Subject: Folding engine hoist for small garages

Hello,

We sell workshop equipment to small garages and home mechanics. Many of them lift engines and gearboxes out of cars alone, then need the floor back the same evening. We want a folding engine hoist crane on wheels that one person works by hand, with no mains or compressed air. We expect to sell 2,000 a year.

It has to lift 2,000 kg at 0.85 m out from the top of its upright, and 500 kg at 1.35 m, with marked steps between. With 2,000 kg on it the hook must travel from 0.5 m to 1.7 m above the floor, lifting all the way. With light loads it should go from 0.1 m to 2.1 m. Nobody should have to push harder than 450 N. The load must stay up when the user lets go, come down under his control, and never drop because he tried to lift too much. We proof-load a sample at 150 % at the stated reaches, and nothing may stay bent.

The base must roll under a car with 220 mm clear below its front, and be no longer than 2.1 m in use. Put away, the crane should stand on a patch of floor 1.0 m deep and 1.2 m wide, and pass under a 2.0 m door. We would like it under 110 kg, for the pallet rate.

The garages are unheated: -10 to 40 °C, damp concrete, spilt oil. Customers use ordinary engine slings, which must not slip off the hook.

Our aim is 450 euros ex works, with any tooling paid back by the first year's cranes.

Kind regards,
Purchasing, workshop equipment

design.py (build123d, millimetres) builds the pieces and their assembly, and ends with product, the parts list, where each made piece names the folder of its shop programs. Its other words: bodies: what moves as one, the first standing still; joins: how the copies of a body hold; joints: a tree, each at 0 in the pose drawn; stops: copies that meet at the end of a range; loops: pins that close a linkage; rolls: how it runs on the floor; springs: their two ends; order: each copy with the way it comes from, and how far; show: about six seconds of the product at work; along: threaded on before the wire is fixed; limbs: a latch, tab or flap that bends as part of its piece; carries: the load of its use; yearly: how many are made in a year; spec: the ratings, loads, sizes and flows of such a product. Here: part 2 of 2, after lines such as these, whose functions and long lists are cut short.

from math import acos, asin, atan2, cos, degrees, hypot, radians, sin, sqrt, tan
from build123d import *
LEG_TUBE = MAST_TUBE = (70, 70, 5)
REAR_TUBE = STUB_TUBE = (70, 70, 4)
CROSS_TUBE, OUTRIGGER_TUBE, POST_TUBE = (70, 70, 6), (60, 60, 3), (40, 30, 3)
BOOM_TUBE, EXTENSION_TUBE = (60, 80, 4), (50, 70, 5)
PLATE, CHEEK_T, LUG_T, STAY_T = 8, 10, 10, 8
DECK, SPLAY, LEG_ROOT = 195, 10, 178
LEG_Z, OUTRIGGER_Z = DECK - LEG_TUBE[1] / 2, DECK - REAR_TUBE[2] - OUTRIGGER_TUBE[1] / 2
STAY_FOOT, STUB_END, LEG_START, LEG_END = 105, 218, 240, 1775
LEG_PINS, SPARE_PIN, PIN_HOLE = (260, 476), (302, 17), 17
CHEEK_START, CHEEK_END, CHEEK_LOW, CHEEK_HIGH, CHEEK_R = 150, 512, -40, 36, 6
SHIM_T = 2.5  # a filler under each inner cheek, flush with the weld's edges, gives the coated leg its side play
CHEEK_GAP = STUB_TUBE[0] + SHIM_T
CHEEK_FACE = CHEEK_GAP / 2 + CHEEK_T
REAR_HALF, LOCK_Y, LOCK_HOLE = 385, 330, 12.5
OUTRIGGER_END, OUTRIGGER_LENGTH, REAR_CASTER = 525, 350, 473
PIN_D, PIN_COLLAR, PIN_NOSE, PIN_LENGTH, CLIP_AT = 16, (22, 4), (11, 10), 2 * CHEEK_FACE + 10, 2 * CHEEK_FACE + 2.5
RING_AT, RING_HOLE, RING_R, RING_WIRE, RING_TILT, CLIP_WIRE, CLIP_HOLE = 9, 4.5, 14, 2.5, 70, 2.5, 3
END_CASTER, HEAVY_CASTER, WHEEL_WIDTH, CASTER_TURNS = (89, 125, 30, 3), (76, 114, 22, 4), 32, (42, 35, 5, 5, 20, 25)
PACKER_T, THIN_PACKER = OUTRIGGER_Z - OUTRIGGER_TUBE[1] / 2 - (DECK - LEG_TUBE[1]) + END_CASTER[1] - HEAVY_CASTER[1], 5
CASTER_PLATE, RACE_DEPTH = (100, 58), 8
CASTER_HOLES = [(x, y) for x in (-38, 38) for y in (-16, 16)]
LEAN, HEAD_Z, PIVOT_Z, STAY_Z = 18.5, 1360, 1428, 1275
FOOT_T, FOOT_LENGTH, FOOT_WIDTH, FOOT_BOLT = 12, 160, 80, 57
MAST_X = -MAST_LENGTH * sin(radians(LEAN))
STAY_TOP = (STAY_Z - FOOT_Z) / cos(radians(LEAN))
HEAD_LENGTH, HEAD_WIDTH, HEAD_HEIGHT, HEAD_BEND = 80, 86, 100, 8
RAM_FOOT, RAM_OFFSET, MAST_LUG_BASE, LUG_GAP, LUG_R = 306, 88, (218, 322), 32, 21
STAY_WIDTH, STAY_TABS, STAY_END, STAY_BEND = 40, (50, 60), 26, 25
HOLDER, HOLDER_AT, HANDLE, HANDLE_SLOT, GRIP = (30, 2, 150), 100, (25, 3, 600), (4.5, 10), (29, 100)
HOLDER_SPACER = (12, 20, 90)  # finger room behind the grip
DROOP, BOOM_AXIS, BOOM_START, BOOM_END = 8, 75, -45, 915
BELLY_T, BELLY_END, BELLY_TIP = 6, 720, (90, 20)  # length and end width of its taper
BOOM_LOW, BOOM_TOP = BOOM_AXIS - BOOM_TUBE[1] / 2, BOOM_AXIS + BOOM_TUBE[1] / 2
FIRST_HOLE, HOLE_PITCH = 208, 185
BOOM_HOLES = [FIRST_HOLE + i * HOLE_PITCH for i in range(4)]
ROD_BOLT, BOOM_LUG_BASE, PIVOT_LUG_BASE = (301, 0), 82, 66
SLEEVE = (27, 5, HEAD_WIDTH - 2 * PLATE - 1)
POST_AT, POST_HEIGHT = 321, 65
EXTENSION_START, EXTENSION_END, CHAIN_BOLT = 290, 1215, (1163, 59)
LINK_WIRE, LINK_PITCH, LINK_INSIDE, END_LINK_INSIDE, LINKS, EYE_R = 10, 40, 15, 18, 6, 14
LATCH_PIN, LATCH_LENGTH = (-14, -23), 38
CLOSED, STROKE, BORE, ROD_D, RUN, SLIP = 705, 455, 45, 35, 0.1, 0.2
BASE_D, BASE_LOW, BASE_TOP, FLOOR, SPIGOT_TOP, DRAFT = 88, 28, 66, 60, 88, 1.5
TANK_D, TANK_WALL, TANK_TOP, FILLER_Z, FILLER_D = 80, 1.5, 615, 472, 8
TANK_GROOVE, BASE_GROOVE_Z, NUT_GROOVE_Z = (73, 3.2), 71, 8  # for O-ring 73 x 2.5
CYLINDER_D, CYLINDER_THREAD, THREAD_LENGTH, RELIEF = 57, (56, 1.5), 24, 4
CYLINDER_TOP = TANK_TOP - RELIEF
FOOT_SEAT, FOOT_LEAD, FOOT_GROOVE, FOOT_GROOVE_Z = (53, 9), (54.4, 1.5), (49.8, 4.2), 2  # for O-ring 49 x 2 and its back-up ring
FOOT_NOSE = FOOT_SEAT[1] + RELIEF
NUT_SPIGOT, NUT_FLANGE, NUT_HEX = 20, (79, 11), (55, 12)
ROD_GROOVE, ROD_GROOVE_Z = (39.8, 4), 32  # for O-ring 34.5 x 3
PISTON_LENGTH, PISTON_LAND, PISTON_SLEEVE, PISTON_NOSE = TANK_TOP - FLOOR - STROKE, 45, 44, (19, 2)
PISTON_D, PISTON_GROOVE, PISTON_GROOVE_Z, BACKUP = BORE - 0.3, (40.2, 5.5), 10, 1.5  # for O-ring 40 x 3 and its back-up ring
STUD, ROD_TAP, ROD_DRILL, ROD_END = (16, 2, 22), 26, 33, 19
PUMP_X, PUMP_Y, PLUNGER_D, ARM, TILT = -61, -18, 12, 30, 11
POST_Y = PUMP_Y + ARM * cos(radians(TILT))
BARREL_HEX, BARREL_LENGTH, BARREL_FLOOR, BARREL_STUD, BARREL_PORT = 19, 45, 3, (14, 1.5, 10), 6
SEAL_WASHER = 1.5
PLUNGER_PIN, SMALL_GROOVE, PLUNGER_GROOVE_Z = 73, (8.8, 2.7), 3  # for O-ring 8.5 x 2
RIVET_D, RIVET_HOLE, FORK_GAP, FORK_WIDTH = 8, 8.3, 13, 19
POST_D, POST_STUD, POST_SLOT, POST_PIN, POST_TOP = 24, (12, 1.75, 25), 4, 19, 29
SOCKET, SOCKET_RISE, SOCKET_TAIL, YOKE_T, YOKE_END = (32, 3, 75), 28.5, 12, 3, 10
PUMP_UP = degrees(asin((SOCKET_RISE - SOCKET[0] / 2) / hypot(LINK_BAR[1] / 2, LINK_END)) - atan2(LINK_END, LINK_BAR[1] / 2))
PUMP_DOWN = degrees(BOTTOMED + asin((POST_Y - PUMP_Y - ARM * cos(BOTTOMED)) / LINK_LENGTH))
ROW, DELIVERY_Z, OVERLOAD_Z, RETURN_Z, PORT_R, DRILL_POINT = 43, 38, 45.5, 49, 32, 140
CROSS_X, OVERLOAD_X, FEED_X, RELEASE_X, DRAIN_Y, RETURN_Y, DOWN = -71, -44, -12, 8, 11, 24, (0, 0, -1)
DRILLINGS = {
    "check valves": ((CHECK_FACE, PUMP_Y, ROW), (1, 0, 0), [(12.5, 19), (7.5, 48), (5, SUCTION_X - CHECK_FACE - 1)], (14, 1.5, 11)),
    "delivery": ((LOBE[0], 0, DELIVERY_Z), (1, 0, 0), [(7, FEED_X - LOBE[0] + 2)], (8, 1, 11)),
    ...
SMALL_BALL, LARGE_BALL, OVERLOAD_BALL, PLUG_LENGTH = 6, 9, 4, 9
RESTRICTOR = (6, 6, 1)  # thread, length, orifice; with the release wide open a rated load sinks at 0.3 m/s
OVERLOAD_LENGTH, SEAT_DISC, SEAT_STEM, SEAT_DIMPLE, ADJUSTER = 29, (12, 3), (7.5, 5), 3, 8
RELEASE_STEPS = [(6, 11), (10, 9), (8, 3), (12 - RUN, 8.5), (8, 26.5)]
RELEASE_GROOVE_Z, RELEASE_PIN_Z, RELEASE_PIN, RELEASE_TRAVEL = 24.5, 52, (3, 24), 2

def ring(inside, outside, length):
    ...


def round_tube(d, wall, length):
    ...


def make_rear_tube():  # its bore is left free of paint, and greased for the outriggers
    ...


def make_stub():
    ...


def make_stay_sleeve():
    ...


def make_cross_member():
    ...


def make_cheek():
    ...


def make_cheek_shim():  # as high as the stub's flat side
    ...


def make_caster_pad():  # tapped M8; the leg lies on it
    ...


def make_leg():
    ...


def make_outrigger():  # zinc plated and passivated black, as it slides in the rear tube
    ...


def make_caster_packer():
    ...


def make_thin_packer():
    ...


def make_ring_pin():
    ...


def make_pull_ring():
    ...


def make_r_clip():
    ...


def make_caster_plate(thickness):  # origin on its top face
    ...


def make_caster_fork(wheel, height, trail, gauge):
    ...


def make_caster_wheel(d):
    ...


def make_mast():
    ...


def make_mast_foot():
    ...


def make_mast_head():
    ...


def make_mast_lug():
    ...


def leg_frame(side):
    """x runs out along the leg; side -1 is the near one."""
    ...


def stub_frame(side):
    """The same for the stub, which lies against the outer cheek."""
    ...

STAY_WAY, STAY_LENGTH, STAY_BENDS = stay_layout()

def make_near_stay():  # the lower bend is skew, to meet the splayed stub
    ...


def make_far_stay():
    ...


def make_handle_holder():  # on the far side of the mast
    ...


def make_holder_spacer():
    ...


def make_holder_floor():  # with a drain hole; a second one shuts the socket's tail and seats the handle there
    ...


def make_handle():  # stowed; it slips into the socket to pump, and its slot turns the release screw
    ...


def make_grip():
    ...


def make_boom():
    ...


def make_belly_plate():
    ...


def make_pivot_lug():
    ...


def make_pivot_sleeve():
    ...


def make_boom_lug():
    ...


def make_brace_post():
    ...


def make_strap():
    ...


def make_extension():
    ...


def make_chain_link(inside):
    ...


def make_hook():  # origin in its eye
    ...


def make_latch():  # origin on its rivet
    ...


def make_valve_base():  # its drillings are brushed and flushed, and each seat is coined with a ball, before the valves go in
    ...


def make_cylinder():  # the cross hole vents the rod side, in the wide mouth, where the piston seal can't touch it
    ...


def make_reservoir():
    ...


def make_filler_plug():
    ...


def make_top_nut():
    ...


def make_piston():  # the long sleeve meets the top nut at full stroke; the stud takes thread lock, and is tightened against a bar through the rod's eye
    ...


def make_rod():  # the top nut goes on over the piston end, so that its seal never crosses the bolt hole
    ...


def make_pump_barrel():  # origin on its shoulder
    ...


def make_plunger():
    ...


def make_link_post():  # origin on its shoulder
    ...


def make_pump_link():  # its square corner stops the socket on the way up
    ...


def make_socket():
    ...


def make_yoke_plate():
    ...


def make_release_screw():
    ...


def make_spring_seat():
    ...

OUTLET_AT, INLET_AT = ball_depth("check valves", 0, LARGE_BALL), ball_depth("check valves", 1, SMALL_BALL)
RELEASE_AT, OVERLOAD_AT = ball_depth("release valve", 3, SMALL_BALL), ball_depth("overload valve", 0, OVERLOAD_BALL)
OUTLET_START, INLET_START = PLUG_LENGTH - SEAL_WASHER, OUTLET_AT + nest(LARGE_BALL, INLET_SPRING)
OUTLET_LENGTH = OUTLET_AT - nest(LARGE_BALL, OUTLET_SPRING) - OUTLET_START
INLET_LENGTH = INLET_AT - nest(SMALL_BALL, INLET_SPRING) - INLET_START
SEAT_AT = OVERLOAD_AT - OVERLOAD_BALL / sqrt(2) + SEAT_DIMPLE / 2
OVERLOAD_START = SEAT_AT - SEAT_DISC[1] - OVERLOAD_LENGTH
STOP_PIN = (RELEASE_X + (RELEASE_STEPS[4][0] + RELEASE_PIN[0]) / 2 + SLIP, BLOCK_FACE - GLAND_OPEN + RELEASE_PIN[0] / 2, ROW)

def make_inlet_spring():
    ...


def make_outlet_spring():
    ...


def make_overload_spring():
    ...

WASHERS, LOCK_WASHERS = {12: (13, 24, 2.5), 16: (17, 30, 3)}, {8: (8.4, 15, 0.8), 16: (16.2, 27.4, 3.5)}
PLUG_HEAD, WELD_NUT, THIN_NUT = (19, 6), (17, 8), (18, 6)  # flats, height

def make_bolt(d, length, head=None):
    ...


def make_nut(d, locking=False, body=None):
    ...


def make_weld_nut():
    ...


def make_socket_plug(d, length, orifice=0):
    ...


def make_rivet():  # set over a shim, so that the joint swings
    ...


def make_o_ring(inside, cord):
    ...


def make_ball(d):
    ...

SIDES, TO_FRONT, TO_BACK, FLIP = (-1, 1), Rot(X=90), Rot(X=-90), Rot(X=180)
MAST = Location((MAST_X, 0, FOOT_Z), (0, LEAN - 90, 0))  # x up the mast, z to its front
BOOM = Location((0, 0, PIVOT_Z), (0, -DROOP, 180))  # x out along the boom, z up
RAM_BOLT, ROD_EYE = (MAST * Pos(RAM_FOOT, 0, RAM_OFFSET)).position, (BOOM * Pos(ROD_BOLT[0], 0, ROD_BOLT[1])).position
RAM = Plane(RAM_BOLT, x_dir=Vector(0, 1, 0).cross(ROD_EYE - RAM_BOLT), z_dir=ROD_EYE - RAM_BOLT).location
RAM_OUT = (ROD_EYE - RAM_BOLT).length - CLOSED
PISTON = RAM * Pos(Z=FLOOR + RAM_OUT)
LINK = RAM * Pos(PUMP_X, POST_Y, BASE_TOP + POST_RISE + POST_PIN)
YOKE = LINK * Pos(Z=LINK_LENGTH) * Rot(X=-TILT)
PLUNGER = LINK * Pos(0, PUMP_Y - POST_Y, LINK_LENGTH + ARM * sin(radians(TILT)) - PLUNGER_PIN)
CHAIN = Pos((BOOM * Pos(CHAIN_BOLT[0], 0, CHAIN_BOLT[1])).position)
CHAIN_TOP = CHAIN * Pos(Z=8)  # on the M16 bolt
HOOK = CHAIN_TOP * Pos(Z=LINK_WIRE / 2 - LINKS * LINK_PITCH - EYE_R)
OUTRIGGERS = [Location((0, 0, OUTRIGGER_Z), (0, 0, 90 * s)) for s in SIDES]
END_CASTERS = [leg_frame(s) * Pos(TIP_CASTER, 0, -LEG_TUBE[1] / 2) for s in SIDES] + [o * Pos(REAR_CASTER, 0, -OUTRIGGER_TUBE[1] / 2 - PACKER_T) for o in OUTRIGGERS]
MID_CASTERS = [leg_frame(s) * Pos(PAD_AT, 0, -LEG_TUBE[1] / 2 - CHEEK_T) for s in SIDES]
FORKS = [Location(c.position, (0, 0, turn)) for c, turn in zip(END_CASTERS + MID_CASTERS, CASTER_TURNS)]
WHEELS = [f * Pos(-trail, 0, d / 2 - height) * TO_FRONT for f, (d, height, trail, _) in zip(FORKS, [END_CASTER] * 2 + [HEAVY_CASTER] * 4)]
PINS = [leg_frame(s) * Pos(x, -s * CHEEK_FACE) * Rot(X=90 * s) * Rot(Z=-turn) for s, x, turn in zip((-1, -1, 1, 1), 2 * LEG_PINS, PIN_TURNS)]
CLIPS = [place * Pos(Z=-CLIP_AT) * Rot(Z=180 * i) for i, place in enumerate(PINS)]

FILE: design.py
HANDLE_SEAT = MAST * Pos(HOLDER_AT, (MAST_TUBE[1] + HOLDER[0]) / 2 + HOLDER_SPACER[1]) * Rot(Y=90)
LOCKS = [Pos(REAR_TUBE[0] / 2, s * LOCK_Y, LEG_Z) * Rot(Y=90) for s in SIDES]


def inside(name, depth=0):
    """A place in a drilling of the valve base, z pointing inward."""
    return RAM * Plane(DRILLINGS[name][0], z_dir=DRILLINGS[name][1]).location * Pos(Z=depth)

def through(middle, grip):
    """The places of a bolt's head and of its washer, z pointing out."""
    return middle * Pos(Z=grip / 2), middle * FLIP * Pos(Z=grip / 2)


# Each M16 cross bolt's plain shank is as long as its grip, so that nothing bears on thread
SHORT_BOLTS = [*[through(Pos(eye) * TO_FRONT, LUG_GAP + 2 * LUG_T) for eye in (RAM_BOLT, ROD_EYE)], through(CHAIN * TO_FRONT, EXTENSION_TUBE[0])]
LONG_BOLTS = [through(Pos(Z=PIVOT_Z) * TO_FRONT, HEAD_WIDTH), through(MAST * Pos(X=STAY_TOP) * TO_FRONT, MAST_TUBE[1] + 2 * STAY_T)]
FOOT_BOLTS = [through(Pos(MAST_X, s * FOOT_BOLT, LEG_Z + FOOT_T / 2), CROSS_TUBE[1] + FOOT_T) for s in SIDES]
STAY_BOLTS = [through(stub_frame(s) * Pos(STAY_FOOT, s * STAY_T / 2) * Rot(X=-90 * s), STUB_TUBE[0] + STAY_T) for s in SIDES]
REACH_HEAD, REACH_WASHER = through(BOOM * Pos(BOOM_HOLES[1], 0, BOOM_AXIS) * TO_BACK, BOOM_TUBE[0])
M16_WASHERS = [washer for _, washer in SHORT_BOLTS + LONG_BOLTS + FOOT_BOLTS]
RELEASE = inside("release valve", RELEASE_AT - SMALL_BALL / 2) * FLIP

if __name__ == "__main__":
    stub, cheek, pad, leg, outrigger = make_stub(), make_cheek(), make_caster_pad(), make_leg(), make_outrigger()
    pin, pull_ring, clip = make_ring_pin(), make_pull_ring(), make_r_clip()
    end_plate, end_fork, end_wheel = make_caster_plate(END_CASTER[3]), make_caster_fork(*END_CASTER), make_caster_wheel(END_CASTER[0])
    heavy_plate, heavy_fork, heavy_wheel = make_caster_plate(HEAVY_CASTER[3]), make_caster_fork(*HEAVY_CASTER), make_caster_wheel(HEAVY_CASTER[0])
    mast_lug, pivot_lug, boom_lug, link, yoke_plate = make_mast_lug(), make_pivot_lug(), make_boom_lug(), make_chain_link(LINK_INSIDE), make_yoke_plate()
    caster_bolt, rear_bolt, caster_nut, pad_bolt, rivet = make_bolt(8, 25), make_bolt(8, 35), make_nut(8, True), make_bolt(8, 12), make_rivet()
    under_end, under_heavy = ([Pos(x, y, -gauge) * FLIP for x, y in CASTER_HOLES] for *_, gauge in (END_CASTER, HEAVY_CASTER))
    caster_walls = [LEG_TUBE[2]] * 2 + [PACKER_T + OUTRIGGER_TUBE[2]] * 2
    spring_pin = round_tube(RELEASE_PIN[0], 0.6, RELEASE_PIN[1])
    covered = [inside("check valves") * FLIP, inside("overload valve") * FLIP]
    assembly = Compound(children=[
        Location((0, 0, LEG_Z), (0, 0, 90)) * make_rear_tube(),  # Rear tube-1
        *[stub_frame(s) * Rot(X=90 + 90 * s) * stub for s in SIDES],  # Stub
        *[stub_frame(s) * Pos(STAY_FOOT, STUB_TUBE[0] / 2) * TO_FRONT * make_stay_sleeve() for s in SIDES],  # Stay sleeve
        Location((MAST_X, 0, LEG_Z), (0, 0, 90)) * make_cross_member(),  # Cross member-1
        *[leg_frame(s) * Pos(Y=y) * TO_FRONT * cheek for s in SIDES for y in [CHEEK_T / 2 + k * (CHEEK_FACE - CHEEK_T / 2) for k in (-s, s)]],  # Cheek
        *[stub_frame(s) * Pos(CHEEK_START, (s * CHEEK_GAP + SHIM_T) / 2) * TO_FRONT * make_cheek_shim() for s in SIDES],  # Cheek shim
        *[place * pad for place in MID_CASTERS],  # Caster pad
        *[place * make_weld_nut() for place in LOCKS],  # Weld nut
        *[place * Pos(Z=WELD_NUT[1]) * make_bolt(10, 20) for place in LOCKS],  # Lock bolt
        *[leg_frame(s) * leg for s in SIDES],  # Leg
        *[place * outrigger for place in OUTRIGGERS],  # Outrigger
        *[place * make_caster_packer() for place in END_CASTERS[2:]],  # Caster packer
        *[place * Pos(Z=PACKER_T - THIN_PACKER) * make_thin_packer() for place in END_CASTERS[2:]],  # Thin packer
        *[place * pin for place in PINS],  # Ring pin
        *[place * Pos(Z=RING_AT) * Rot(X=-s * RING_TILT) * Pos(Y=-s * (RING_R - 0.5)) * pull_ring for place, s in zip(PINS, (-1, -1, 1, 1))],  # Pull ring
        *[place * clip for place in CLIPS],  # R-clip
        *[place * end_plate for place in END_CASTERS[:2]],  # End caster plate
        *[place * end_fork for place in FORKS[:2]],  # End caster fork
        *[place * end_wheel for place in WHEELS[:2]],  # End caster wheel
        *[place * heavy_plate for place in MID_CASTERS + END_CASTERS[2:]],  # Heavy caster plate
        *[place * heavy_fork for place in FORKS[4:] + FORKS[2:4]],  # Heavy caster fork
        *[place * heavy_wheel for place in WHEELS[4:] + WHEELS[2:4]],  # Heavy caster wheel
        *[place * hole * caster_bolt for place in END_CASTERS[:2] for hole in under_end],  # Caster bolt
        *[place * hole * rear_bolt for place in END_CASTERS[2:] for hole in under_heavy],  # Rear caster bolt
        *[place * Pos(x, y, wall) * caster_nut for place, wall in zip(END_CASTERS, caster_walls) for x, y in CASTER_HOLES],  # Caster lock nut
        *[place * hole * ring(*LOCK_WASHERS[8]) for place in MID_CASTERS for hole in under_heavy],  # Pad lock washer
        *[place * hole * Pos(Z=LOCK_WASHERS[8][2]) * pad_bolt for place in MID_CASTERS for hole in under_heavy],  # Pad bolt
        MAST * TO_FRONT * make_mast(),  # Mast-1
        Location((MAST_X, 0, DECK), (0, 0, 90)) * make_mast_foot(),  # Mast foot-1
        Pos(Z=HEAD_Z) * make_mast_head(),  # Mast head-1
        *[MAST * Pos(RAM_FOOT, y, RAM_OFFSET) * TO_BACK * mast_lug for y in (-LUG_GAP / 2 - LUG_T, LUG_GAP / 2)],  # Mast lug
        HANDLE_SEAT * Pos(0, -(HOLDER[0] + HOLDER_SPACER[1]) / 2, (HOLDER[2] - HOLDER_SPACER[2]) / 2) * make_holder_spacer(),  # Holder spacer-1
        HANDLE_SEAT * make_handle_holder(),  # Handle holder-1
        HANDLE_SEAT * Pos(Z=-YOKE_T) * make_holder_floor(),  # Holder floor-1
        HANDLE_SEAT * make_handle(),  # Handle-1
        HANDLE_SEAT * Pos(Z=HANDLE[2]) * make_grip(),  # Grip-1
        Plane((MAST * Pos(STAY_TOP, -(MAST_TUBE[1] + STAY_T) / 2)).position, STAY_WAY, (0, -1, 0)).location * make_near_stay(),  # Near stay-1

        Plane((MAST * Pos(STAY_TOP, (MAST_TUBE[1] + STAY_T) / 2)).position, STAY_WAY, (0, 1, 0)).location * make_far_stay(),  # Far stay-1
        BOOM * Pos(Z=BOOM_AXIS) * make_boom(),  # Boom-1
        BOOM * Pos(Z=BOOM_LOW - BELLY_T) * make_belly_plate(),  # Belly plate-1
        *[BOOM * Pos(Y=y) * TO_FRONT * pivot_lug for y in (LUG_GAP / 2 + PLATE, -LUG_GAP / 2)],  # Pivot lug
        BOOM * Pos(Y=SLEEVE[2] / 2) * TO_FRONT * make_pivot_sleeve(),  # Pivot sleeve-1
        *[BOOM * Pos(ROD_BOLT[0], y, ROD_BOLT[1]) * TO_FRONT * boom_lug for y in (LUG_GAP / 2 + LUG_T, -LUG_GAP / 2)],  # Boom lug
        BOOM * Pos(POST_AT, 0, BOOM_TOP) * Rot(Y=-90) * make_brace_post(),  # Brace post-1
        BOOM * Pos(Z=BOOM_TOP) * make_strap(),  # Strap-1
        BOOM * Pos(Z=BOOM_AXIS) * make_extension(),  # Extension-1
        CHAIN_TOP * Pos(Z=-LINK_PITCH / 2) * make_chain_link(END_LINK_INSIDE),  # End link-1
        *[CHAIN_TOP * Pos(Z=-(i + 0.5) * LINK_PITCH) * Rot(Z=90 * i) * link for i in range(1, LINKS)],  # Chain link
        HOOK * make_hook(),  # Hook-1
        HOOK * Pos(LATCH_PIN[0], 0, LATCH_PIN[1]) * make_latch(),  # Latch-1
        *[head * make_bolt(16, 90) for head, _ in SHORT_BOLTS],  # Short bolt
        *[head * make_bolt(16, 130) for head, _ in LONG_BOLTS],  # Long bolt
        *[head * make_bolt(16, 110) for head, _ in FOOT_BOLTS],  # Foot bolt
        *[place * ring(*WASHERS[16]) for place in M16_WASHERS],  # Washer
        *[place * Pos(Z=WASHERS[16][2]) * make_nut(16, True) for place in M16_WASHERS],  # Lock nut
        *[head * make_bolt(12, 100) for head, _ in STAY_BOLTS],  # Stay bolt
        *[place * ring(*WASHERS[12]) for _, place in STAY_BOLTS],  # Stay washer
        *[place * Pos(Z=WASHERS[12][2]) * make_nut(12, True) for _, place in STAY_BOLTS],  # Stay lock nut
        REACH_HEAD * make_bolt(16, 100),  # Reach bolt-1
        REACH_WASHER * ring(*LOCK_WASHERS[16]),  # Reach lock washer-1
        REACH_WASHER * Pos(Z=LOCK_WASHERS[16][2]) * make_nut(16),  # Reach nut-1
        RAM * make_valve_base(),  # Valve base-1
        RAM * Pos(Z=FLOOR) * make_cylinder(),  # Cylinder-1

        RAM * Pos(Z=FLOOR + FOOT_GROOVE_Z + (FOOT_GROOVE[1] - BACKUP) / 2) * make_o_ring(49, 2),  # Cylinder seal-1
        RAM * Pos(Z=FLOOR + FOOT_GROOVE_Z + FOOT_GROOVE[1] - BACKUP) * ring(FOOT_GROOVE[0], FOOT_SEAT[0], BACKUP),  # Cylinder backup ring-1
        RAM * Pos(Z=BASE_TOP) * make_reservoir(),  # Reservoir-1
        *[RAM * Pos(Z=z + TANK_GROOVE[1] / 2) * make_o_ring(TANK_GROOVE[0], 2.5) for z in (BASE_GROOVE_Z, TANK_TOP - NUT_SPIGOT + NUT_GROOVE_Z)],  # Reservoir seal
        RAM * Pos(-TANK_D / 2, 0, FILLER_Z) * Rot(Y=-90) * make_filler_plug(),  # Filler plug-1
        RAM * Pos(Z=TANK_TOP - NUT_SPIGOT) * make_top_nut(),  # Top nut-1
        RAM * Pos(Z=TANK_TOP - NUT_SPIGOT + ROD_GROOVE_Z + ROD_GROOVE[1] / 2) * make_o_ring(ROD_D - 0.5, 3),  # Rod seal-1
        PISTON * make_piston(),  # Piston-1
        PISTON * Pos(Z=PISTON_GROOVE_Z + (PISTON_GROOVE[1] - BACKUP) / 2) * make_o_ring(40, 3),  # Piston seal-1
        PISTON * Pos(Z=PISTON_GROOVE_Z + PISTON_GROOVE[1] - BACKUP) * ring(PISTON_GROOVE[0], BORE, BACKUP),  # Piston backup ring-1
        PISTON * Pos(Z=PISTON_LENGTH) * make_rod(),  # Rod-1
        *[place * ring(14, 18, SEAL_WASHER) for place in (*covered, RAM * Pos(PUMP_X, PUMP_Y, BASE_TOP))],  # Sealing washer
        RAM * Pos(PUMP_X, PUMP_Y, BASE_TOP + SEAL_WASHER) * make_pump_barrel(),  # Pump barrel-1
        PLUNGER * make_plunger(),  # Plunger-1
        PLUNGER * Pos(Z=PLUNGER_GROOVE_Z + SMALL_GROOVE[1] / 2) * make_o_ring(8.5, 2),  # Plunger seal-1
        PLUNGER * Pos(Z=PLUNGER_GROOVE_Z + SMALL_GROOVE[1]) * ring(SMALL_GROOVE[0], PLUNGER_D, BACKUP),  # Plunger backup ring-1
        LINK * Pos(Z=-POST_PIN) * make_link_post(),  # Link post-1
        RAM * Pos(PUMP_X, POST_Y, BASE_TOP) * make_nut(POST_STUD[0], body=THIN_NUT),  # Post lock nut-1
        LINK * make_pump_link(),  # Pump link-1
        YOKE * Pos(0, SOCKET_TAIL, SOCKET_RISE) * TO_FRONT * make_socket(),  # Socket-1
        YOKE * Pos(0, SOCKET_TAIL, SOCKET_RISE) * TO_BACK * make_holder_floor(),  # Holder floor-2
        *[YOKE * Plane.YZ.offset(x).location * Pos(X=-ARM) * yoke_plate for x in (-FORK_WIDTH / 2, FORK_GAP / 2)],  # Yoke plate
        *[place * Plane.YZ.offset(FORK_WIDTH / 2).location * rivet for place in (LINK, YOKE, YOKE * Pos(Y=-ARM))],  # Rivet
        inside("check valves", INLET_AT) * make_ball(SMALL_BALL),  # Inlet ball-1
        inside("check valves", INLET_START) * make_inlet_spring(),  # Inlet spring-1
        inside("check valves", OUTLET_AT) * make_ball(LARGE_BALL),  # Outlet ball-1
        inside("check valves", OUTLET_START) * make_outlet_spring(),  # Outlet spring-1
        inside("overload valve", OVERLOAD_AT) * make_ball(OVERLOAD_BALL),  # Overload ball-1
        inside("overload valve", SEAT_AT) * FLIP * make_spring_seat(),  # Spring seat-1
        inside("overload valve", OVERLOAD_START) * make_overload_spring(),  # Overload spring-1
        inside("overload valve", OVERLOAD_START - ADJUSTER) * make_socket_plug(14, ADJUSTER),  # Adjusting screw-1
        *[place * Pos(Z=SEAL_WASHER) * make_bolt(14, PLUG_LENGTH, PLUG_HEAD) for place in covered],  # Valve plug
        *[inside(name, 1) * make_socket_plug(8, 8) for name in ("delivery", "cross drilling", "overload return")],  # Taper plug
        inside("cylinder drain", 1) * make_socket_plug(*RESTRICTOR),  # Restrictor-1
        inside("release valve", RELEASE_AT) * make_ball(SMALL_BALL),  # Release ball-1
        RELEASE * make_release_screw(),  # Release screw-1
        RELEASE * Pos(Z=RELEASE_GROOVE_Z + SMALL_GROOVE[1] / 2) * make_o_ring(8.5, 2),  # Release seal-1
        RELEASE * Pos(-RELEASE_PIN[1] / 2, 0, RELEASE_PIN_Z) * Rot(Y=90) * spring_pin,  # Release pin-1
        RAM * Pos(STOP_PIN) * Pos(Z=-RELEASE_PIN[1] / 2) * spring_pin,  # Release pin-2
    ])

GREY, BLACK, ZINC, S355, S235 = "#5d5e60 paint", "black paint", "zinc steel", "structural steel S355", "mild steel S235"
S500 = "structural steel S500MC"  # for the pieces that the proof load would bend in S355
SCREW_STEEL, UP, FRONT, BACK = "free-cutting steel 11SMnPb30", (0, 0, 1), (0, -1, 0), (0, 1, 0)
END_UNIT, HEAVY_UNIT = "swivel caster, steel wheel 89 x 32, 750 kg static", "heavy-duty swivel caster, 4 mm fork, forged steel wheel 76 x 32, 1,500 kg static"
CHAIN_UNIT = "mid-link chain 10 x 40 grade 80 with wide end link, eye hook and sprung latch, WLL 2 t"


def made(names, material, finish):
    return {name: {"folder": name.lower().replace(" ", "_"), "material": material, "finish": finish} for name in names.split(", ")}


def bought(name, finish=ZINC, material="steel", **more):
    return {"bought": name, "finish": finish, "material": material, **more}


def thread(male, d, pitch, start, end):
    start, end = ((0, 0, z) if isinstance(z, (int, float)) else z for z in (start, end))
    return {"male": male, "d": d, "pitch": pitch, "from": start, "to": end}


def shank_bolt(d, pitch, length):
    return bought(f"ISO4014 M{d}x{length} hexagon bolt, class 10.9, zinc flake", threads=[thread(True, d, pitch, 2 * d + (6 if length <= 125 else 12) - length, -length)])


def copies(name, first, last):
    return [f"{name}-{i}" for i in range(first, last + 1)]


def way(place, x=0, y=0, z=0):
    return (place * Pos(x, y, z)).position - place.position


def put(names, direction=None, travel=60, **more):
    step = {"put": names.split(", ") if isinstance(names, str) else names, **more}
    return step | {"from": direction, "travel": travel} if direction else step


def bolted(bolt, washer, nut, head):
    return [put(bolt, way(head, z=1), 135), put(washer, way(head, z=-1), 46), put(nut, way(head, z=-1), 46)]


def from_below(name, i, casters, drop=26):
    return [put(copy, path=[(0, 0, -drop), way(casters[i - 1], 3 * x, 3 * y)]) for copy, (x, y) in zip(copies(name, 4 * i - 3, 4 * i), CASTER_HOLES)]


def joint(name, kind, on, place, axis, span=None, moves=None, **more):
    return {"name": name, "type": kind, "on": on, "moves": moves or name, "at": place.position, "axis": axis, **({"range": span} if span else {}), **more}


def spring(name, start, length, piece, first, last):
    return {"copy": piece, "from": [first, inside(name, start).position], "to": [last, inside(name, start + length).position]}


def oil(start, end, bore, opened):
    """A passage that stays shut even while the overload valve blows."""
    return {"of": "hydraulic oil", "bar": RELIEF_BAR, "in": start, "out": end, "bore": bore, "open": opened, "shut": dict.fromkeys(opened, 0) | {"overload valve": 1}}


def lift(length):
    a, b = (RAM_BOLT - BOOM.position).length, hypot(*ROD_BOLT)
    angle = lambda c: degrees(acos((a * a + b * b - c * c) / (2 * a * b)))
    return angle(length) - angle(CLOSED + RAM_OUT)


RAM_UP, RAM_X, ALONG_BOOM, UP_MAST = way(RAM, z=1), way(RAM, x=1), way(BOOM, x=1), way(MAST, x=1)
FOLDED = 2 * degrees(atan2(LEG_PINS[0] - STUB_END, LEG_TUBE[1] / 2))
NUT_OFF, RELEASE_OPEN, LOCK_OFF, RELIEF_BAR = 19 * 360, RELEASE_TRAVEL * 360, 14 * 360, 620
TANK, UNDER_PISTON = (RAM * Pos(0, PORT_R + 1, SPIGOT_TOP + 10)).position, (RAM * Pos(Z=FLOOR + 15)).position
ENDS = list(zip(("near", "far"), SIDES, (1, 2)))
CASTERS = [("End", 1, "near leg"), ("End", 2, "far leg"), ("Heavy", 3, "near outrigger"), ("Heavy", 4, "far outrigger"), ("Heavy", 1, "frame"), ("Heavy", 2, "frame")]
caster = lambda kind, i: [f"{kind} caster {part}-{i}" for part in ("plate", "fork", "wheel")]
fixed_caster = lambda kind, n, bolt, i: [f"{kind} caster plate-{n}", *copies(bolt, 4 * i - 3, 4 * i), *copies("Caster lock nut", 4 * n - 3, 4 * n)]
hoist = lambda stroke: {"stroke": stroke, "chain": -lift(CLOSED + RAM_OUT + stroke)}

pieces = {
    **made("Rear tube, Stub, Stay sleeve, Cross member, Caster pad, Leg, Mast, Mast foot, Mast head, Mast lug, Pivot lug, "
           "Pivot sleeve, Boom lug, Brace post, Pump link, Yoke plate, Socket, Handle, Holder floor", S355, GREY),
    **made("Cheek, Near stay, Far stay, Boom, Belly plate, Strap", S500, GREY), **made("Extension", S500, BLACK),
    **made("Outrigger", S355, "black zinc"), **made("Caster packer, Thin packer", S355, BLACK), **made("Cheek shim, Handle holder, Holder spacer, Reservoir", S235, GREY),
    **made("Cylinder", "steel 42CrMo4+QT", "steel"), **made("Valve base", "ductile iron", GREY), **made("Top nut, Pump barrel, Link post", "steel C45", GREY),
    **made("Rod, Plunger", "steel C45", "chrome"), **made("Piston, Spring seat", SCREW_STEEL, "steel"), **made("Release screw", "steel C45", ZINC),
    **made("Ring pin", "bolt steel 23MnB4", ZINC), **made("Pull ring", "spring steel", ZINC), **made("Inlet spring, Outlet spring, Overload spring", "spring steel", "steel"),
    **{f"{kind} caster {part}": bought(unit, finish) for kind, unit in (("End", END_UNIT), ("Heavy", HEAVY_UNIT))
       for part, finish in (("plate", ZINC), ("fork", ZINC), ("wheel", BLACK))},
    **{name: bought(CHAIN_UNIT) for name in ("End link", "Chain link", "Hook", "Latch")},
    **{name: {"bought": size} for name, size in {
        "Lock bolt": "ISO4017 M10x20", "Post lock nut": "ISO4035 M12", "Caster bolt": "ISO4017 M8x25", "Rear caster bolt": "ISO4017 M8x35", "Caster lock nut": "ISO7040 M8", "Pad bolt": "ISO4017 M8x12",
        "Washer": "ISO7089 M16", "Lock nut": "ISO7040 M16", "Reach nut": "ISO4032 M16", "Stay washer": "ISO7089 M12", "Stay lock nut": "ISO7040 M12",
        "Rivet": "RIVET 8x19", "Inlet ball": "BALL 6", "Outlet ball": "BALL 9", "Release ball": "BALL 6", "Overload ball": "BALL 4"}.items()},
    **{name: {"bought": f"ORING {size}", "material": "rubber NBR"} for name, size in {
        "Reservoir seal": "73x2.5", "Cylinder seal": "49x2", "Rod seal": "34.5x3", "Piston seal": "40x3", "Plunger seal": "8.5x2", "Release seal": "8.5x2"}.items()},
    "Short bolt": shank_bolt(16, 2, 90), "Reach bolt": shank_bolt(16, 2, 100), "Long bolt": shank_bolt(16, 2, 130),
    "Foot bolt": shank_bolt(16, 2, 110), "Stay bolt": shank_bolt(12, 1.75, 100),
    "Weld nut": bought("DIN 929 M10 weld nut", GREY, threads=[thread(False, 10, 1.5, -1.2, WELD_NUT[1])]),
    "R-clip": {"folder": "r_clip", "material": "spring steel", "finish": ZINC, "flexible": True},
    "Release pin": bought("ISO 8752 slotted spring pin 3x24", "blackened steel", "spring steel"),
    "Grip": bought("push-on handle grip 25 x 100", "black rubber", "rubber"),
    "Filler plug": bought("push-in filler plug 8 mm", "black rubber", "rubber NBR"),
    "Piston backup ring": bought("split back-up ring 40.2 x 45 x 1.5", "white plastic", "acetal (POM)", flexible=True),
    "Plunger backup ring": bought("split back-up ring 8.8 x 12 x 1.5", "white plastic", "acetal (POM)", flexible=True),
    "Cylinder backup ring": bought("split back-up ring 49.8 x 53 x 1.5", "white plastic", "acetal (POM)", flexible=True),
    "Restrictor": bought("orifice screw M6x6, bore 1, with thread lock", "brass", "brass", threads=[thread(True, RESTRICTOR[0], 1, 0, RESTRICTOR[1])]),
    "Sealing washer": bought("DIN 7603 sealing washer 14 x 18 x 1.5", "copper", "copper"),
    "Pad lock washer": bought("DIN 6798 A M8 serrated lock washer", ZINC, "spring steel"),
    "Reach lock washer": bought("DIN 127 B M16 spring washer", ZINC, "spring steel"),
    "Valve plug": bought("DIN 7604 M14x1.5 hexagon plug", GREY, threads=[thread(True, 14, 1.5, 0, -PLUG_LENGTH)]),
    "Taper plug": bought("DIN 906 M8x1 taper plug, with thread sealant", GREY, threads=[thread(True, 8, 1, 0, 8)]),
    "Adjusting screw": bought("socket jam screw M14x1.5x8, with a locking patch", "blackened steel", threads=[thread(True, 14, 1.5, 0, ADJUSTER)]),
}
for name, threads in {
    "Caster pad": [thread(False, 8, 1.25, (x, y, 0), (x, y, CHEEK_T)) for x, y in CASTER_HOLES],
    "Valve base": [thread(False, *CYLINDER_THREAD, FLOOR + FOOT_NOSE, SPIGOT_TOP)]
                  + [thread(False, *tap[:2], *[Vector(mouth) + Vector(axis) * z for z in (max([0] + [depth for d, depth in drills if d > tap[0]]), tap[2])])
                     for mouth, axis, drills, tap in DRILLINGS.values() if tap],
    "Cylinder": [thread(True, *CYLINDER_THREAD, z, z + THREAD_LENGTH - RELIEF) for z in (FOOT_NOSE, CYLINDER_TOP - FLOOR - THREAD_LENGTH + RELIEF)],
    "Top nut": [thread(False, *CYLINDER_THREAD, 0, NUT_SPIGOT - RELIEF)],
    "Piston": [thread(True, *STUD[:2], PISTON_LENGTH + 2 * STUD[1], PISTON_LENGTH + STUD[2])],
    "Rod": [thread(False, *STUD[:2], 0, ROD_TAP)],
    "Pump barrel": [thread(True, *BARREL_STUD[:2], -BARREL_STUD[2], -2 * BARREL_STUD[1])],
    "Link post": [thread(True, *POST_STUD[:2], -POST_STUD[2], -2 * POST_STUD[1])],
    "Release screw": [thread(True, 10, 1, RELEASE_STEPS[0][1], RELEASE_STEPS[0][1] + RELEASE_STEPS[1][1])],
}.items():
    pieces[name]["threads"] = threads

# MIG welds; each weldment is powder coated before anything is bolted to it
WELDS = {"Rear tube-1": "Stub-1, Stub-2, Weld nut-1, Weld nut-2", "Stub-1": "Stay sleeve-1, Cheek-1, Cheek shim-1", "Stub-2": "Stay sleeve-2, Cheek-3, Cheek shim-2",
         "Cheek-2": "Cheek shim-1", "Cheek-4": "Cheek shim-2",  # one fillet runs from cheek to stub, over the shim's edge
         "Caster pad-1": "Cheek-1, Cheek-2", "Caster pad-2": "Cheek-3, Cheek-4", "Mast-1": "Mast foot-1, Mast head-1, Mast lug-1, Mast lug-2, Holder spacer-1",
         "Boom-1": "Pivot lug-1, Pivot lug-2, Boom lug-1, Boom lug-2, Belly plate-1, Brace post-1, Strap-1", "Strap-1": "Brace post-1",
         "Belly plate-1": "Pivot lug-1, Pivot lug-2, Boom lug-1, Boom lug-2",
         "Cross member-1": "Cheek-2, Cheek-4", "Handle holder-1": "Holder spacer-1, Holder floor-1",
         "Pivot sleeve-1": "Pivot lug-1, Pivot lug-2", "Socket-1": "Yoke plate-1, Yoke plate-2, Holder floor-2"}

product = {
    "name": "Folding 2-ton shop crane (engine hoist)",
    "yearly": 2000,
    "pieces": pieces,
    "bodies": {
        "frame": ["Rear tube-1"],
        "boom": ["Boom-1", "Belly plate-1", "Pivot lug-1", "Pivot lug-2", "Pivot sleeve-1", "Boom lug-1", "Boom lug-2", "Brace post-1", "Strap-1", "Short bolt-2", "Washer-2", "Lock nut-2"],
        "extension": ["Extension-1", "Short bolt-3", "Washer-3", "Lock nut-3"],
        "reach bolt": ["Reach bolt-1"], "reach nut": ["Reach nut-1", "Reach lock washer-1"],
        "chain": ["End link-1", *copies("Chain link", 1, LINKS - 1), "Hook-1"], "latch": ["Latch-1"],
        "ram": ["Valve base-1", "Cylinder-1", "Cylinder seal-1", "Cylinder backup ring-1", "Reservoir-1", "Reservoir seal-1", "Reservoir seal-2", "Filler plug-1",
                "Top nut-1", "Rod seal-1", "Pump barrel-1", "Link post-1", "Post lock nut-1", "Rivet-1", "Inlet spring-1", "Outlet spring-1", "Overload spring-1", "Adjusting screw-1",
                *copies("Sealing washer", 1, 3), "Valve plug-1", "Valve plug-2", *copies("Taper plug", 1, 3), "Restrictor-1", "Release pin-2"],
        "rod": ["Rod-1", "Piston-1", "Piston seal-1", "Piston backup ring-1"],
        "plunger": ["Plunger-1", "Plunger seal-1", "Plunger backup ring-1"], "pump link": ["Pump link-1"],
        "socket": ["Socket-1", "Holder floor-2", "Yoke plate-1", "Yoke plate-2", "Rivet-2", "Rivet-3"],
        "inlet valve": ["Inlet ball-1"], "outlet valve": ["Outlet ball-1"], "overload valve": ["Overload ball-1", "Spring seat-1"],
        "release": ["Release screw-1", "Release seal-1", "Release pin-1"], "release ball": ["Release ball-1"], "handle": ["Handle-1", "Grip-1"],
        **{f"{end} {name}": members for end, _, i in ENDS for name, members in {
            "leg": [f"Leg-{i}", *fixed_caster("End", i, "Caster bolt", i)],
            "outrigger": [f"Outrigger-{i}", f"Thin packer-{i}", f"Caster packer-{i}", *fixed_caster("Heavy", i + 2, "Rear caster bolt", i)], "lock": [f"Lock bolt-{i}"],
            "pin": [f"Ring pin-{2 * i}", f"Pull ring-{2 * i}"], "clip": [f"R-clip-{2 * i}"],
            "pivot pin": [f"{name}-{2 * i - 1}" for name in ("Ring pin", "Pull ring", "R-clip")]}.items()},
        **{f"{name} {n}": [caster(kind, i)[k]] for n, (kind, i, _) in enumerate(CASTERS, 1) for name, k in (("swivel", 1), ("wheel", 2))},
    },
    "joins": [*[[a, b, "weld"] for a, others in WELDS.items() for b in others.split(", ")],
              *[[f"Pull ring-{i}", f"Ring pin-{i}", "linked"] for i in range(1, 5)], *[[f"R-clip-{i}", f"Ring pin-{i}", "clamp"] for i in (1, 3)],
              ["Grip-1", "Handle-1", "press"], ["Filler plug-1", "Reservoir-1", "snap"], ["Release pin-1", "Release screw-1", "press"],
              ["Release pin-2", "Valve base-1", "press"]],
    "joints": [
        # The stroke swings the boom from 46 degrees below level to 53 above
        joint("lift", "hinge", "frame", BOOM, BACK, moves="boom"),
        joint("ram swing", "hinge", "frame", RAM, BACK, moves="ram"),
        joint("stroke", "slide", "ram", PISTON, RAM_UP, [-RAM_OUT, STROKE - RAM_OUT], "rod", holds_by=["Piston seal-1", "Cylinder-1"]),
        joint("pump link", "hinge", "ram", LINK, RAM_X),
        joint("pump", "hinge", "pump link", YOKE, -RAM_X, [PUMP_DOWN - TILT, PUMP_UP - TILT], "socket", holds_by="hand"),
        joint("plunger", "slide", "ram", PLUNGER, RAM_UP),
        # The balls' ranges are their lifts in use, short of their springs going solid
        joint("inlet valve", "slide", "ram", inside("check valves", INLET_AT), -RAM_X, [0, 2], holds_by="load"),
        joint("outlet valve", "slide", "ram", inside("check valves", OUTLET_AT), -RAM_X, [0, 1.2], holds_by="load"),
        joint("overload valve", "slide", "ram", inside("overload valve", OVERLOAD_AT), BACK, [0, 1], holds_by="load"),
        joint("release", "screw", "ram", RELEASE, BACK, [0, RELEASE_OPEN], pitch=1),
        joint("release ball", "slide", "ram", inside("release valve", RELEASE_AT), BACK, [0, RELEASE_TRAVEL], after={"release": RELEASE_OPEN}, holds_by="load"),
        joint("reach bolt", "slide", "boom", REACH_HEAD, FRONT, [0, 105], after={"reach nut": NUT_OFF}, comes_out=True),
        joint("reach nut", "screw", "reach bolt", REACH_WASHER, BACK, [0, NUT_OFF], pitch=2, comes_out=True),
        # The bolt sets it at -185, 0, 185 or 370; unbolted, it pulls right out past the last
        joint("reach", "slide", "boom", BOOM * Pos(BOOM_END, 0, BOOM_AXIS), ALONG_BOOM, [BOOM_END + 17 - CHAIN_BOLT[0], 2 * HOLE_PITCH], "extension",
              after={"reach nut": NUT_OFF, "reach bolt": 105}, comes_out=True),
        joint("chain", "hinge", "extension", CHAIN, BACK, [-lift(CLOSED + STROKE), -lift(CLOSED)], slack=True),

        # The hook's own torsion spring shuts the latch
        joint("latch", "hinge", "chain", HOOK * Pos(LATCH_PIN[0], 0, LATCH_PIN[1]), FRONT, [0, 40], holds_by=["Latch-1", "Hook-1"]),
        joint("handle", "slide", "frame", HANDLE_SEAT, UP_MAST, [0, HOLDER[2] - 2 * HANDLE[0]], lifts_off=True),
        *[j for end, s, i in ENDS for j in (
            joint(f"{end} clip", "slide", f"{end} pin", CLIPS[2 * i - 1], way(CLIPS[2 * i - 1], x=-1), [0, 35],
                  after={f"{end} clip leg": 13}, holds_by=[f"R-clip-{2 * i}", f"Ring pin-{2 * i}"], comes_out=True),
            joint(f"{end} pin", "slide", "frame", PINS[2 * i - 1], way(PINS[2 * i - 1], z=1), [0, PIN_LENGTH + 3], after={f"{end} clip leg": 13, f"{end} clip": 35}, comes_out=True),
            joint(f"{end} pivot pin", "hinge", "frame", PINS[2 * i - 2], way(PINS[2 * i - 2], z=1)),
            # Raised by hand, the leg leans on the stub's end, 10 degrees past upright; the front pin, moved to the spare hole, shuts it in
            joint(f"{end} leg", "hinge", "frame", leg_frame(s) * Pos(X=LEG_PINS[0]), way(leg_frame(s), y=-1), [0, FOLDED],
                  after={f"{end} clip leg": 13, f"{end} clip": 35, f"{end} pin": PIN_LENGTH + 3}, holds_by="hand"),
            joint(f"{end} lock", "screw", "frame", LOCKS[i - 1], (1, 0, 0), [0, LOCK_OFF], pitch=1.5, comes_out=True),
            joint(f"{end} outrigger", "slide", "frame", OUTRIGGERS[i - 1], (0, s, 0), [REAR_HALF + CASTER_PLATE[0] / 2 - REAR_CASTER, REAR_HALF - OUTRIGGER_END + OUTRIGGER_LENGTH],
                  after={f"{end} lock": 6 * 360}, holds_by=[f"Lock bolt-{i}", f"Outrigger-{i}"], comes_out=True))],
        *[j for n, (_, _, on) in enumerate(CASTERS, 1) for j in (
            joint(f"swivel {n}", "hinge", on, FORKS[n - 1], UP), joint(f"wheel {n}", "hinge", f"swivel {n}", WHEELS[n - 1], way(WHEELS[n - 1], z=1)))],
    ],
    "stops": [{"joint": "stroke", "at": -RAM_OUT, "between": ["Piston-1", "Valve base-1"]},
              {"joint": "stroke", "at": STROKE - RAM_OUT, "between": ["Piston-1", "Top nut-1"]},
              {"joint": "pump", "at": PUMP_DOWN - TILT, "between": ["Plunger-1", "Pump barrel-1"]},
              {"joint": "release", "at": RELEASE_OPEN, "between": ["Release screw-1", "Release pin-2"]},
              *[{"joint": f"{end} leg", "at": at, "between": [f"Leg-{i}", f"{stop}-{i}"]} for end, _, i in ENDS for at, stop in ((0, "Caster pad"), (FOLDED, "Stub"))]],
    "loops": [{"between": ["rod", "boom"], "at": ROD_EYE, "axis": BACK},
              {"between": ["plunger", "socket"], "at": (YOKE * Pos(Y=-ARM)).position, "axis": RAM_X}],
    "springs": [spring("check valves", OUTLET_START, OUTLET_LENGTH, "Outlet spring-1", "ram", "outlet valve"),
                spring("check valves", INLET_START, INLET_LENGTH, "Inlet spring-1", "outlet valve", "inlet valve"),
                spring("overload valve", OVERLOAD_START, OVERLOAD_LENGTH, "Overload spring-1", "ram", "overload valve")],
    "limbs": [{"name": f"{end} clip leg", "of": f"R-clip-{2 * i}", "box": [(-45, 2.5, -3), (25, 20, 3)], "range": [0, 13],
               "at": (CLIPS[2 * i - 1] * Pos(-37.5, 2.5)).position, "axis": way(CLIPS[2 * i - 1], z=1)} for end, _, i in ENDS],
    "rolls": {"along": way(FORKS[0], x=1), "wheels": [[f"wheel {n}", f"{kind} caster wheel-{i}"] for n, (kind, i, _) in enumerate(CASTERS[:4], 1)]},
    "order": [
        put("Rear tube-1"), put("Weld nut-1, Weld nut-2", (1, 0, 0)), put("Stub-1, Stub-2", (-1, 0, 0)),
        *[put(f"Stay sleeve-{i}", way(stub_frame(s), y=-s), 80) for _, s, i in ENDS], put(copies("Cheek shim", 1, 2), UP, 90),
        put("Cheek-2, Cheek-4", UP, 90), put("Cross member-1", UP, 90),
        put("Cheek-1, Cheek-3", UP, 90), put("Caster pad-1, Caster pad-2", DOWN),
        *[step for i in (1, 2) for step in (put(caster("Heavy", i), DOWN), *from_below("Pad lock washer", i, MID_CASTERS), *from_below("Pad bolt", i, MID_CASTERS))],
        *[{"group": body, "steps": [put(tube), *[put(name, DOWN) for name in packer], put(caster(kind, i), DOWN), *bolts,
                                    put(copies("Caster lock nut", 4 * i - 3, 4 * i), path=[(0, 0, 19), way(END_CASTERS[i - 1], x=130)])]}
          for (kind, i, body), bolts, (tube, *packer) in zip(
              CASTERS, [from_below("Caster bolt", i, END_CASTERS) for i in (1, 2)] + [from_below("Rear caster bolt", i, END_CASTERS[2:], 37) for i in (1, 2)],
              (["Leg-1"], ["Leg-2"], ["Outrigger-1", "Thin packer-1", "Caster packer-1"], ["Outrigger-2", "Thin packer-2", "Caster packer-2"]))],
        put("@near outrigger", FRONT, 280), put("@far outrigger", BACK, 280), put("Lock bolt-1, Lock bolt-2", (1, 0, 0), 25), put("@near leg", UP, 220), put("@far leg", UP, 220),
        *[step for i, place in enumerate(PINS, 1) for step in (
            put(f"Ring pin-{i}", way(place, z=1), PIN_LENGTH + 8), put(f"Pull ring-{i}", in_place="opened"), put(f"R-clip-{i}", way(place, x=(-1) ** i), 35))],
        {"group": "mast", "steps": [put("Mast-1"), put("Mast foot-1", DOWN), put("Mast head-1", UP), put("Mast lug-1, Mast lug-2", (-1, 0, 0)),
                                    *[put(name, BACK) for name in ("Holder spacer-1", "Handle holder-1", "Holder floor-1")]]},
        put("@mast", UP), *bolted("Foot bolt-1", "Washer-6", "Lock nut-6", FOOT_BOLTS[0][0]), *bolted("Foot bolt-2", "Washer-7", "Lock nut-7", FOOT_BOLTS[1][0]),
        put("Near stay-1, Far stay-1", path=[(0, 0, STUB_TUBE[1] / 2 + STAY_END), (200, 0, 0)]), *bolted("Long bolt-2", "Washer-5", "Lock nut-5", LONG_BOLTS[1][0]),
        *[step for i in (1, 2) for step in bolted(f"Stay bolt-{i}", f"Stay washer-{i}", f"Stay lock nut-{i}", STAY_BOLTS[i - 1][0])],
        {"group": "socket", "steps": [put("Socket-1"), put("Yoke plate-1, Yoke plate-2", -RAM_UP), put("Holder floor-2", BACK)]},
        {"group": "piston", "steps": [put("Piston-1"), put("Piston backup ring-1", in_place="opened"), put("Piston seal-1", -RAM_UP)]},
        {"group": "top nut", "steps": [put("Top nut-1"), put("Rod seal-1", RAM_UP), put("Reservoir seal-2", -RAM_UP)]},
        {"group": "rod", "steps": [put("Rod-1"), put("@top nut", -RAM_UP, 360), put("@piston", -RAM_UP)]},
        {"group": "cylinder", "steps": [put("Cylinder-1"), put("Cylinder backup ring-1", in_place="opened"), put("Cylinder seal-1", -RAM_UP)]},
        {"group": "post", "steps": [put("Link post-1"), put("Post lock nut-1", -RAM_UP)]},
        {"group": "plunger", "steps": [put("Plunger-1"), put("Plunger backup ring-1", in_place="opened"), put("Plunger seal-1", -RAM_UP)]},
        {"group": "release", "steps": [put("Release screw-1"), put("Release pin-1", way(RELEASE, x=1)), put("Release seal-1", FRONT)]},
        {"group": "ram", "steps": [
            put("Valve base-1"), *[put(name + "-1", -RAM_X) for name in ("Inlet ball", "Inlet spring", "Outlet ball", "Outlet spring", "Sealing washer", "Valve plug", "Taper plug")],
            put("Taper plug-3", -RAM_X),
            *[put(name, BACK, 80) for name in ("Taper plug-2", "Overload ball-1", "Spring seat-1", "Overload spring-1", "Adjusting screw-1", "Sealing washer-2", "Valve plug-2", "Release ball-1", "@release")],
            *[put(name, RAM_UP) for name in ("Release pin-2", "Restrictor-1", "@post", "Sealing washer-3", "Pump barrel-1", "Pump link-1", "@plunger", "@socket")],
            put(copies("Rivet", 1, 3), -RAM_X),
            *[put(name, RAM_UP, 600) for name in ("Reservoir seal-1", "@cylinder", "Reservoir-1", "@rod")], put("Filler plug-1", -RAM_X)]},
        put("@ram", (-1, 0, 0), 150), *bolted("Short bolt-1", "Washer-1", "Lock nut-1", SHORT_BOLTS[0][0]),
        {"group": "boom", "steps": [put("Boom-1"), put("Belly plate-1", DOWN), put("Pivot lug-1, Pivot lug-2, Boom lug-1, Boom lug-2", DOWN), put("Pivot sleeve-1", FRONT, 80),
                                    put("Brace post-1", UP), put("Strap-1", UP)]},
        put("@boom", UP, 120), *bolted("Long bolt-1", "Washer-4", "Lock nut-4", LONG_BOLTS[0][0]), *bolted("Short bolt-2", "Washer-2", "Lock nut-2", SHORT_BOLTS[1][0]),
        put("Extension-1", ALONG_BOOM, 650), *bolted("Reach bolt-1", "Reach lock washer-1", "Reach nut-1", REACH_HEAD),
        # Chain and hook come from their maker with the links welded shut
        {"group": "chain", "steps": [put("Hook-1, Latch-1"), *[put(link, in_place="threaded") for link in [*reversed(copies("Chain link", 1, LINKS - 1)), "End link-1"]]]},
        put("@chain", DOWN), *bolted("Short bolt-3", "Washer-3", "Lock nut-3", SHORT_BOLTS[2][0]),
        {"group": "handle", "steps": [put("Handle-1"), put("Grip-1", UP_MAST, 110)]}, put("@handle", path=[UP_MAST * (HOLDER[2] + 10), (0, 300, 0)]),
    ],
    "show": [*[step for stroke in (80, 160, 240) for step in ({"move": {"pump": 14}, "seconds": 0.4}, {"move": {"pump": -30, **hoist(stroke)}, "seconds": 0.7})],
             {"move": {"release": 360, "release ball": 1}, "seconds": 0.4}, {"move": hoist(-100), "seconds": 2}],
    "carries": [{"on": ["Hook-1"], "newtons": 14700}],
    "spec": {"size": [1800, None, None], "loads": [{"in": "Cylinder-1", "bar": RELIEF_BAR}],
             "work": [{"drive": "stroke", "by": "fluid", "out": "lift", "travel": lift(CLOSED + STROKE) - lift(CLOSED), "rated": 98600}],
             "flows": [oil(TANK, UNDER_PISTON, 3, {"inlet valve": 2, "outlet valve": 1.2}),
                       oil(UNDER_PISTON, TANK, RESTRICTOR[2], {"release": RELEASE_OPEN, "release ball": RELEASE_TRAVEL})]},
}
